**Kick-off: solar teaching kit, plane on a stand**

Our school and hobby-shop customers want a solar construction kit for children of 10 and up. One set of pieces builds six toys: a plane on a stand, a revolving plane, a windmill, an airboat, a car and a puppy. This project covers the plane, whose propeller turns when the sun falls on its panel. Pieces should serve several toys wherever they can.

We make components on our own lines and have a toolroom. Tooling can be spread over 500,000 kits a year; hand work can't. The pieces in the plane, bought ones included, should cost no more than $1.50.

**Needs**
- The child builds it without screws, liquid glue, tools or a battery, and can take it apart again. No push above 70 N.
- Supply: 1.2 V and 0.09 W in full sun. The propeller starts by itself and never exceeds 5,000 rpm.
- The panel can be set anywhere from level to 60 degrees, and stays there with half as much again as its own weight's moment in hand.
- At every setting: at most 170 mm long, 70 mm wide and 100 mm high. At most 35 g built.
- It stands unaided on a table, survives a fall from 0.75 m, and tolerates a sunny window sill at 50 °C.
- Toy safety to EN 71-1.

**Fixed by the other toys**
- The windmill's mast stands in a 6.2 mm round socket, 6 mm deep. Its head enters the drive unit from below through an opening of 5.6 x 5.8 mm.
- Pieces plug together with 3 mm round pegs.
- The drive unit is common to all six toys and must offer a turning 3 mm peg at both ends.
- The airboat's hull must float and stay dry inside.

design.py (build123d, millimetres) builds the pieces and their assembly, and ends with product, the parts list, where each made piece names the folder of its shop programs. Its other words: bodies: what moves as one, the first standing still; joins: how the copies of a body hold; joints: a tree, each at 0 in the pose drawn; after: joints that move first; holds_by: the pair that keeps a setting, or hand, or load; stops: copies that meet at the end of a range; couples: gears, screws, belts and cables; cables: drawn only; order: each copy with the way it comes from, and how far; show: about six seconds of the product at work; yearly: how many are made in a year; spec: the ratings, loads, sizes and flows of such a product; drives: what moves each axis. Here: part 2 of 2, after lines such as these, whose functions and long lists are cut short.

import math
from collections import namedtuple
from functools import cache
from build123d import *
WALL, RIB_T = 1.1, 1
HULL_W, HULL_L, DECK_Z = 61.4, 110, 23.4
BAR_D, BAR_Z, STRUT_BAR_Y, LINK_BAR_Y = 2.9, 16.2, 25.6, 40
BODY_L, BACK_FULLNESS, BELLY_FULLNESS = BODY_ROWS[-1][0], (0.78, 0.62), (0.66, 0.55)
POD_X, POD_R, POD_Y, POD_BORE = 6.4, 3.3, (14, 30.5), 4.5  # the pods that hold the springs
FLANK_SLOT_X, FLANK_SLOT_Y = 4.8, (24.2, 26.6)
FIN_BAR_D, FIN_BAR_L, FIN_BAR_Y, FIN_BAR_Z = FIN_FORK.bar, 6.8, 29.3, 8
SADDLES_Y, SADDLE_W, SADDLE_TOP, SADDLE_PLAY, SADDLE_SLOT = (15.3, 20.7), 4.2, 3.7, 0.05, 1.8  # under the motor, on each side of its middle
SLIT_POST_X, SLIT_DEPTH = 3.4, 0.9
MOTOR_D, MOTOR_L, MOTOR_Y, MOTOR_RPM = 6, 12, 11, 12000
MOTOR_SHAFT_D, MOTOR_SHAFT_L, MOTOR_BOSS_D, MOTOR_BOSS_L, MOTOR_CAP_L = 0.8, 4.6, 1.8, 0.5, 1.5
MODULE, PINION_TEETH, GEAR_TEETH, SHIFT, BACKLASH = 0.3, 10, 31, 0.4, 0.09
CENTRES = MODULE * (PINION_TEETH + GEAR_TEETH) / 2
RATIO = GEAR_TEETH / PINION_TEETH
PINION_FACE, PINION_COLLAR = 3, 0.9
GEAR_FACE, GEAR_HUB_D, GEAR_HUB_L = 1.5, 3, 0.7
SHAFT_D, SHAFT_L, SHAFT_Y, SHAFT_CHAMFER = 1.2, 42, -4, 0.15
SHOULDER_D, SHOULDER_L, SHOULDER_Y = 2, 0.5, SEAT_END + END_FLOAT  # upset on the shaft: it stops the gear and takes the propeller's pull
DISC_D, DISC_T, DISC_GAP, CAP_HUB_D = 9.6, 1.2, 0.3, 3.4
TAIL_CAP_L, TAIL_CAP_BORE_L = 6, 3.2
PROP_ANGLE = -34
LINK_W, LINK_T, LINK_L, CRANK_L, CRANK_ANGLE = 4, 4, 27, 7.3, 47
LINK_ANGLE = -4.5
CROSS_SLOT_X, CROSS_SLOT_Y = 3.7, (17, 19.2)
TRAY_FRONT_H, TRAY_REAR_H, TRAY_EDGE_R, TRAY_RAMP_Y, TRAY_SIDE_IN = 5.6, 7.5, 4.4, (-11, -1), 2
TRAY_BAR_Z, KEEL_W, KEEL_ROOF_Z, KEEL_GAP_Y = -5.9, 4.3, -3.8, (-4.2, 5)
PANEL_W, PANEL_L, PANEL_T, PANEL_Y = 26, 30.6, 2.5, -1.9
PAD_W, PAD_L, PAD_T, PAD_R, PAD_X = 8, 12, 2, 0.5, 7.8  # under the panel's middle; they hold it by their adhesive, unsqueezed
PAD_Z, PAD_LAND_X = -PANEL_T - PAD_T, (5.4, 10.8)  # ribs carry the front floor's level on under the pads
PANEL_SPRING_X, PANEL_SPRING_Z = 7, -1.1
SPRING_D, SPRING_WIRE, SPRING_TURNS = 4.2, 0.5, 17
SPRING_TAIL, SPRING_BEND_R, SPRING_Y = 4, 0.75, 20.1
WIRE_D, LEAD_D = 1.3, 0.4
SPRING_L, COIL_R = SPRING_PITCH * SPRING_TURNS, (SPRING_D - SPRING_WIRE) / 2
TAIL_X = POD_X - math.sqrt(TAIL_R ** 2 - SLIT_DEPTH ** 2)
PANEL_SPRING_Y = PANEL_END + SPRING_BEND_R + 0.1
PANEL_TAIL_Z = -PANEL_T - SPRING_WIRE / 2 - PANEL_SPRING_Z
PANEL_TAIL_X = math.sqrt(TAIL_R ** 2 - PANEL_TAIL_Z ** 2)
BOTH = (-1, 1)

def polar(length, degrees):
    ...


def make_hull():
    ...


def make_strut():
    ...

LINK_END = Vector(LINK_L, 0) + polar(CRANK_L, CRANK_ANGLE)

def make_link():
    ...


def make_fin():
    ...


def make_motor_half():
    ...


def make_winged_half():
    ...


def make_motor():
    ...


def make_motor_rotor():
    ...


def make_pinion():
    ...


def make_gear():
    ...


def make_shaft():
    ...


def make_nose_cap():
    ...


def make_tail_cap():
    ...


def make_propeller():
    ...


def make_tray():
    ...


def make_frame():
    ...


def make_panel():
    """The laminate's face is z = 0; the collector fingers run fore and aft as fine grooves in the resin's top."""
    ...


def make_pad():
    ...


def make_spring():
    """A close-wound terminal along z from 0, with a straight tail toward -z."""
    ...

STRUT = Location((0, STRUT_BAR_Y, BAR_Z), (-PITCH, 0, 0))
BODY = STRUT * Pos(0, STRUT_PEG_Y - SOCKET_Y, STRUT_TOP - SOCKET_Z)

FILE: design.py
LINK = Location((0, LINK_BAR_Y, BAR_Z), (LINK_ANGLE, 0, 0))
TRAY_BAR = (LINK * Pos(0, LINK_END.X, LINK_END.Y)).position
TRAY = Pos(TRAY_BAR) * Pos(0, 0, -TRAY_BAR_Z)


def on_axis(station, height=0, turn=0):
    """In the fuselage, with the piece's z toward the nose."""
    return BODY * Pos(0, station, height) * Rot(0, turn, 0) * Rot(90, 0, 0)


def spring_place(x, y, z, tail_dx, tail_dz):
    """A spring that lies fore and aft, its tail forward and turned to that side."""
    turn = math.degrees(math.atan2(-tail_dz, tail_dx) + math.atan2(SPRING_BEND_R, COIL_R))
    return Pos(x, y, z) * Rot(-90, 0, 0) * Rot(0, 0, turn)


def point(place, x, y, z):
    return [round(v, 2) for v in (place * Pos(x, y, z)).position]


def way(place, x, y, z):
    return [round(v, 4) for v in ((place * Pos(x, y, z)).position - place.position).normalized()]


GEAR_Y = SHOULDER_Y + SHOULDER_L + GEAR_HUB_L + GEAR_FACE
PINION_Y = MOTOR_Y - MOTOR_SHAFT_L + PINION_FACE + PINION_COLLAR  # flush with the shaft's tip
TAIL_CAP_Y = SHAFT_Y + SHAFT_L - TAIL_CAP_BORE_L

if __name__ == "__main__":
    spring, pad = make_spring(), make_pad()
    assembly = Compound(children=[
        Location() * make_hull(),  # Hull-1
        STRUT * make_strut(),  # Strut-1
        BODY * make_winged_half(),  # Winged half-1
        BODY * make_motor_half(),  # Motor half-1
        BODY * Pos(0, FIN_BAR_Y, FIN_BAR_Z) * make_fin(),  # Fin-1
        on_axis(MOTOR_Y, CENTRES) * make_motor(),  # Motor-1
        on_axis(MOTOR_Y, CENTRES) * make_motor_rotor(),  # Motor rotor-1
        on_axis(PINION_Y, CENTRES, -90 + 180 / PINION_TEETH) * make_pinion(),  # Pinion-1
        on_axis(GEAR_Y, 0, -90) * make_gear(),  # Gear wheel-1
        on_axis(SHAFT_Y + SHAFT_L) * make_shaft(),  # Shaft-1
        on_axis(-DISC_GAP) * make_nose_cap(),  # Nose cap-1
        on_axis(TAIL_CAP_Y) * Rot(180, 0, 0) * make_tail_cap(),  # Tail cap-1
        on_axis(-DISC_GAP - DISC_T, 0, PROP_ANGLE) * make_propeller(),  # Propeller-1
        *[BODY * spring_place(s * POD_X, SPRING_Y, 0, s * (TAIL_X - POD_X), SLIT_DEPTH) * spring for s in BOTH],  # Terminal spring
        LINK * make_link(),  # Link-1
        TRAY * make_tray(),  # Panel tray-1
        TRAY * make_frame(),  # Panel frame-1
        TRAY * Pos(0, PANEL_Y, 0) * make_panel(),  # Solar panel-1
        *[TRAY * Pos(s * PAD_X, PANEL_Y, PAD_Z) * pad for s in BOTH],  # Foam pad
        *[TRAY * spring_place(s * PANEL_SPRING_X, PANEL_SPRING_Y, PANEL_SPRING_Z, -s * PANEL_TAIL_X, PANEL_TAIL_Z) * spring for s in BOTH],  # Terminal spring
    ])


def moulded(folder, finish, material="ABS"):
    return {"folder": folder, "material": material, "finish": finish}


def lead(s, finish):
    """From the motor's brush cap, forward beside the saddles and round to a spring's tail."""
    end, tip = MOTOR_Y + MOTOR_L, SPRING_Y - SPRING_BEND_R - SPRING_TAIL
    lane, height = (SADDLE_W / 2 + SLIT_POST_X) / 2, 2.5
    route = [((s * 1.1, end, CENTRES), (0, 1, 0)), ((s * 1.7, end + 2.2, (CENTRES + height) / 2), (s * 0.4, 0, -1)), ((s * lane, end, height), (0, -1, 0)),
             ((s * lane, tip, height), (0, -1, 0)), ((s * (TAIL_X + lane) / 2, tip - 1.4, (height + SLIT_DEPTH) / 2), (s * (TAIL_X - lane), 0, SLIT_DEPTH - height)),
             ((s * TAIL_X, tip, SLIT_DEPTH), (0, 1, 0))]
    return {"d": LEAD_D, "finish": finish, "through": [["plane", point(BODY, *p), way(BODY, *d)] for p, d in route]}


def wire(s, finish, hang, dip):
    """From a flank spring down behind the strut, through a slack bight in the hull's slot, then beside the link and up to a panel spring."""
    flank, cross = sum(FLANK_SLOT_Y) / 2, sum(CROSS_SLOT_Y) / 2
    lane, bight, bend, hook, beside = s * 0.9, 2.5, 6, 4.2, s * (LINK_W / 2 + WIRE_D)
    entry = WALL - TRAY_REAR_H
    return {"d": WIRE_D, "finish": finish, "through": [
        ["plane", point(BODY, s * POD_X, flank, -SPRING_D / 2), way(BODY, 0, 0.15, -1)],
        ["plane", [s * 4.2, hang, 37], [-s * 0.22, 0.2, -1]],
        ["base", [s * 1.1, dip, DECK_Z + 1.2], [-s * 0.1, 0, -1]],
        ["base", [lane, dip, bight + bend], [0, 0, -1]],
        ["base", [lane, dip + bend, bight], [0, 1, 0]],
        ["base", [lane, HULL_L / 2 - bend, bight], [0, 1, 0]],
        ["base", [s * 2.2, HULL_L / 2, bight + bend], [s * 0.3, 0.1, 1]],
        ["link", point(LINK, beside, LINK_L - 4.5, 2.8), way(LINK, s * 0.15, 1, 0.05)],
        ["module", point(TRAY, s * PANEL_SPRING_X, cross - hook, entry - hook), way(TRAY, 0, 1, 0)],
        ["module", point(TRAY, s * PANEL_SPRING_X, cross, entry), way(TRAY, 0, 0, 1)],
        ["module", point(TRAY, s * PANEL_SPRING_X, cross, PANEL_SPRING_Z - SPRING_D / 2), way(TRAY, 0, 0, 1)]]}


WHITE, GREEN = "#f1f1ee plastic", "#0c9140 plastic"
MOTOR = "coreless DC motor 6 x 12 mm, 1.2 V 0.06 W, 12000 rpm"
MOTOR_STALL, GEAR_EFFICIENCY = 0.00006, 0.85  # N m: 75 mA from the panel at 0.8 mN m/A
FORE, AFT, UP, DOWN = way(BODY, 0, -1, 0), way(BODY, 0, 1, 0), way(BODY, 0, 0, 1), way(BODY, 0, 0, -1)
PANEL_UP = way(TRAY, 0, 0, 1)
STRUT_RANGE, FIN_RANGE, LINK_RANGE, TILT_RANGE = [-49, 0.5], [-20, 4], [-14, 70], [-136, 8.5]

product = {
    "name": "6-in-1 solar kit, stationary plane",
    "yearly": 500000,
    "pieces": {
        "Hull": moulded("hull", WHITE),
        "Strut": moulded("strut", GREEN),
        "Winged half": moulded("winged_half", WHITE),
        "Motor half": moulded("motor_half", WHITE),
        "Fin": moulded("fin", GREEN),
        "Pinion": moulded("pinion", "#e8cf4a plastic", "acetal (POM)"),
        "Gear wheel": moulded("gear_wheel", WHITE, "acetal (POM)"),
        "Nose cap": moulded("nose_cap", WHITE),
        "Tail cap": moulded("tail_cap", WHITE),
        "Propeller": moulded("propeller", GREEN),
        "Link": moulded("link", WHITE),
        "Panel tray": moulded("panel_tray", GREEN),
        "Panel frame": moulded("panel_frame", WHITE),
        "Shaft": {"folder": "shaft", "material": "stainless steel 304", "finish": "stainless steel"},
        "Terminal spring": {"folder": "terminal_spring", "material": "spring steel", "finish": "nickel"},
        "Foam pad": {"folder": "foam_pad", "material": "foam", "finish": "white foam"},
        "Motor": {"bought": MOTOR, "material": "steel", "finish": "nickel", "grams": 1.4},
        "Motor rotor": {"bought": MOTOR, "material": "steel", "finish": "steel", "grams": 0.06},
        "Solar panel": {"bought": "resin-coated solar panel 31 x 26 mm, 1.2 V 75 mA", "material": "FR4", "finish": "#2b292c plastic", "grams": 2.6},
    },
    "bodies": {
        "base": ["Hull-1"],
        "plane": ["Strut-1", "Winged half-1", "Motor half-1", "Motor-1", "Terminal spring-1", "Terminal spring-2"],
        "fin": ["Fin-1"],
        "propeller": ["Shaft-1", "Gear wheel-1", "Nose cap-1", "Tail cap-1", "Propeller-1"],
        "rotor": ["Motor rotor-1", "Pinion-1"],
        "link": ["Link-1"],
        "module": ["Panel tray-1", "Panel frame-1", "Solar panel-1", "Foam pad-1", "Foam pad-2", "Terminal spring-3", "Terminal spring-4"],
    },
    "joins": [
        ["Winged half-1", "Strut-1", "press"], ["Winged half-1", "Motor half-1", "press"],
        ["Motor-1", "Motor half-1", "snap"], ["Pinion-1", "Motor rotor-1", "press"],
        ["Gear wheel-1", "Shaft-1", "press"], ["Nose cap-1", "Shaft-1", "press"], ["Tail cap-1", "Shaft-1", "press"],
        ["Propeller-1", "Nose cap-1", "press"], ["Panel frame-1", "Panel tray-1", "press"],
        *[[f"Foam pad-{k}", other, "glue"] for k in (1, 2) for other in ("Panel tray-1", "Solar panel-1")],  # self-adhesive tape, no liquid glue
        *[[f"Terminal spring-{k}", "Solar panel-1", "solder"] for k in (3, 4)],
    ],
    "joints": [
        # The four hand hinges are forks that snap over their bars, and keep a setting by friction alone.
        {"name": "strut lean", "type": "hinge", "on": "base", "moves": "plane", "at": [0, STRUT_BAR_Y, BAR_Z], "axis": [1, 0, 0],
         "range": STRUT_RANGE, "holds_by": ["Strut-1", "Hull-1"]},
        {"name": "fin rake", "type": "hinge", "on": "plane", "moves": "fin", "at": point(BODY, 0, FIN_BAR_Y, FIN_BAR_Z), "axis": [1, 0, 0],
         "range": FIN_RANGE, "holds_by": ["Fin-1", "Motor half-1"]},
        {"name": "propeller", "type": "hinge", "on": "plane", "moves": "propeller", "at": point(BODY, 0, BODY_L / 2, 0), "axis": FORE},
        {"name": "rotor", "type": "hinge", "on": "plane", "moves": "rotor", "at": point(BODY, 0, MOTOR_Y, CENTRES), "axis": FORE},
        # The link goes down until the module meets the table, and up until it meets the tail.
        {"name": "link lift", "type": "hinge", "on": "base", "moves": "link", "at": [0, LINK_BAR_Y, BAR_Z], "axis": [1, 0, 0],
         "range": LINK_RANGE, "after": {"panel tilt": -10}, "holds_by": ["Link-1", "Hull-1"]},
        {"name": "panel tilt", "type": "hinge", "on": "link", "moves": "module", "at": point(TRAY, 0, 0, TRAY_BAR_Z), "axis": [1, 0, 0],
         "range": TILT_RANGE, "after": {"link lift": 25}, "holds_by": ["Link-1", "Panel tray-1"]},
    ],
    "stops": [{"joint": "strut lean", "at": STRUT_RANGE[1], "between": ["Strut-1", "Hull-1"]},
              *[{"joint": "fin rake", "at": end, "between": ["Fin-1", "Motor half-1"]} for end in FIN_RANGE],
              *[{"joint": "panel tilt", "at": end, "between": ["Panel tray-1", "Link-1"]} for end in TILT_RANGE]],
    "couples": [{"follows": "rotor", "drive": "propeller", "ratio": -RATIO, "between": ["Pinion-1", "Gear wheel-1"]}],
    "drives": [{"joint": "propeller", "by": ["Motor-1", "Motor rotor-1"], "rated": MOTOR_STALL * RATIO * GEAR_EFFICIENCY / 2,
                "peak": MOTOR_STALL * RATIO * GEAR_EFFICIENCY, "speed": MOTOR_RPM * 6 / RATIO}],
    # One rail: the solar panel, 1.2 V and 75 mA in full sun, straight to the motor; there is no switch, driver or sensor.
    # Plus: panel, spring 4, green wire, spring 2, red lead, motor. Minus: motor, black lead, spring 1, white wire, spring 3, panel.
    # The leads are soldered to the tails of springs 1 and 2. The wires are 135 long, so that their bights keep slack at every setting of the hinges
    "cables": [wire(1, "#0b4a44 plastic", 29.6, 32), wire(-1, "white plastic", 30.6, 30.6), lead(1, "red plastic"), lead(-1, "black plastic")],
    "order": [
        {"group": "motor", "steps": [{"put": ["Motor-1", "Motor rotor-1"]}, {"put": ["Pinion-1"], "from": FORE, "travel": 8}]},
        {"group": "shaft", "steps": [
            {"put": ["Shaft-1"]}, {"put": ["Gear wheel-1"], "from": AFT, "travel": 34},
            {"put": ["Nose cap-1"], "from": FORE, "travel": 8}, {"put": ["Tail cap-1"], "from": AFT, "travel": 8}]},
        {"group": "gearbox", "steps": [
            {"put": ["Motor half-1"]}, {"put": ["@motor"], "from": DOWN, "travel": 14},
            {"put": ["Terminal spring-1", "Terminal spring-2"], "from": DOWN, "travel": 8},
            {"put": ["@shaft"], "from": DOWN, "travel": 10}, {"put": ["Winged half-1"], "from": DOWN, "travel": 12},
            {"put": ["Strut-1"], "from": DOWN, "travel": 8},
            {"put": ["Propeller-1"], "from": FORE, "travel": 10}, {"put": ["Fin-1"], "from": UP, "travel": 10}]},
        {"group": "panel", "steps": [
            {"put": ["Solar panel-1"]}, {"put": ["Terminal spring-3", "Terminal spring-4"], "from": way(TRAY, 0, 0, -1), "travel": 8}]},
        {"group": "solar module", "steps": [
            {"put": ["Panel tray-1"]}, {"put": ["Foam pad-1", "Foam pad-2"], "from": PANEL_UP, "travel": 8},
            {"put": ["@panel"], "from": PANEL_UP, "travel": 8}, {"put": ["Panel frame-1"], "from": PANEL_UP, "travel": 8}]},
        {"put": ["Hull-1"]},
        {"put": ["@gearbox"], "from": UP, "travel": 15},
        {"put": ["Link-1"], "from": way(LINK, 0, 1, 0), "travel": 22},
        {"put": ["@solar module"], "from": way(LINK, 0, *tuple(polar(1, CRANK_ANGLE))[:2]), "travel": 20},
    ],
    "show": [
        {"move": {"strut lean": -12, "fin rake": -15}, "seconds": 0.7},
        {"move": {"strut lean": 0, "fin rake": 0, "link lift": 35, "panel tilt": -15}, "seconds": 1.1},
        {"move": {"propeller": 720, "panel tilt": -45}, "seconds": 1.2},
        {"move": {"propeller": 2880}, "seconds": 2.2, "steady": True},
        {"move": {"propeller": 3600, "link lift": 0, "panel tilt": 0}, "seconds": 1.3},
    ],
    "spec": {"size": [61, 154, None], "grams": 31, "volts": 1.2, "watts": 0.09},
}
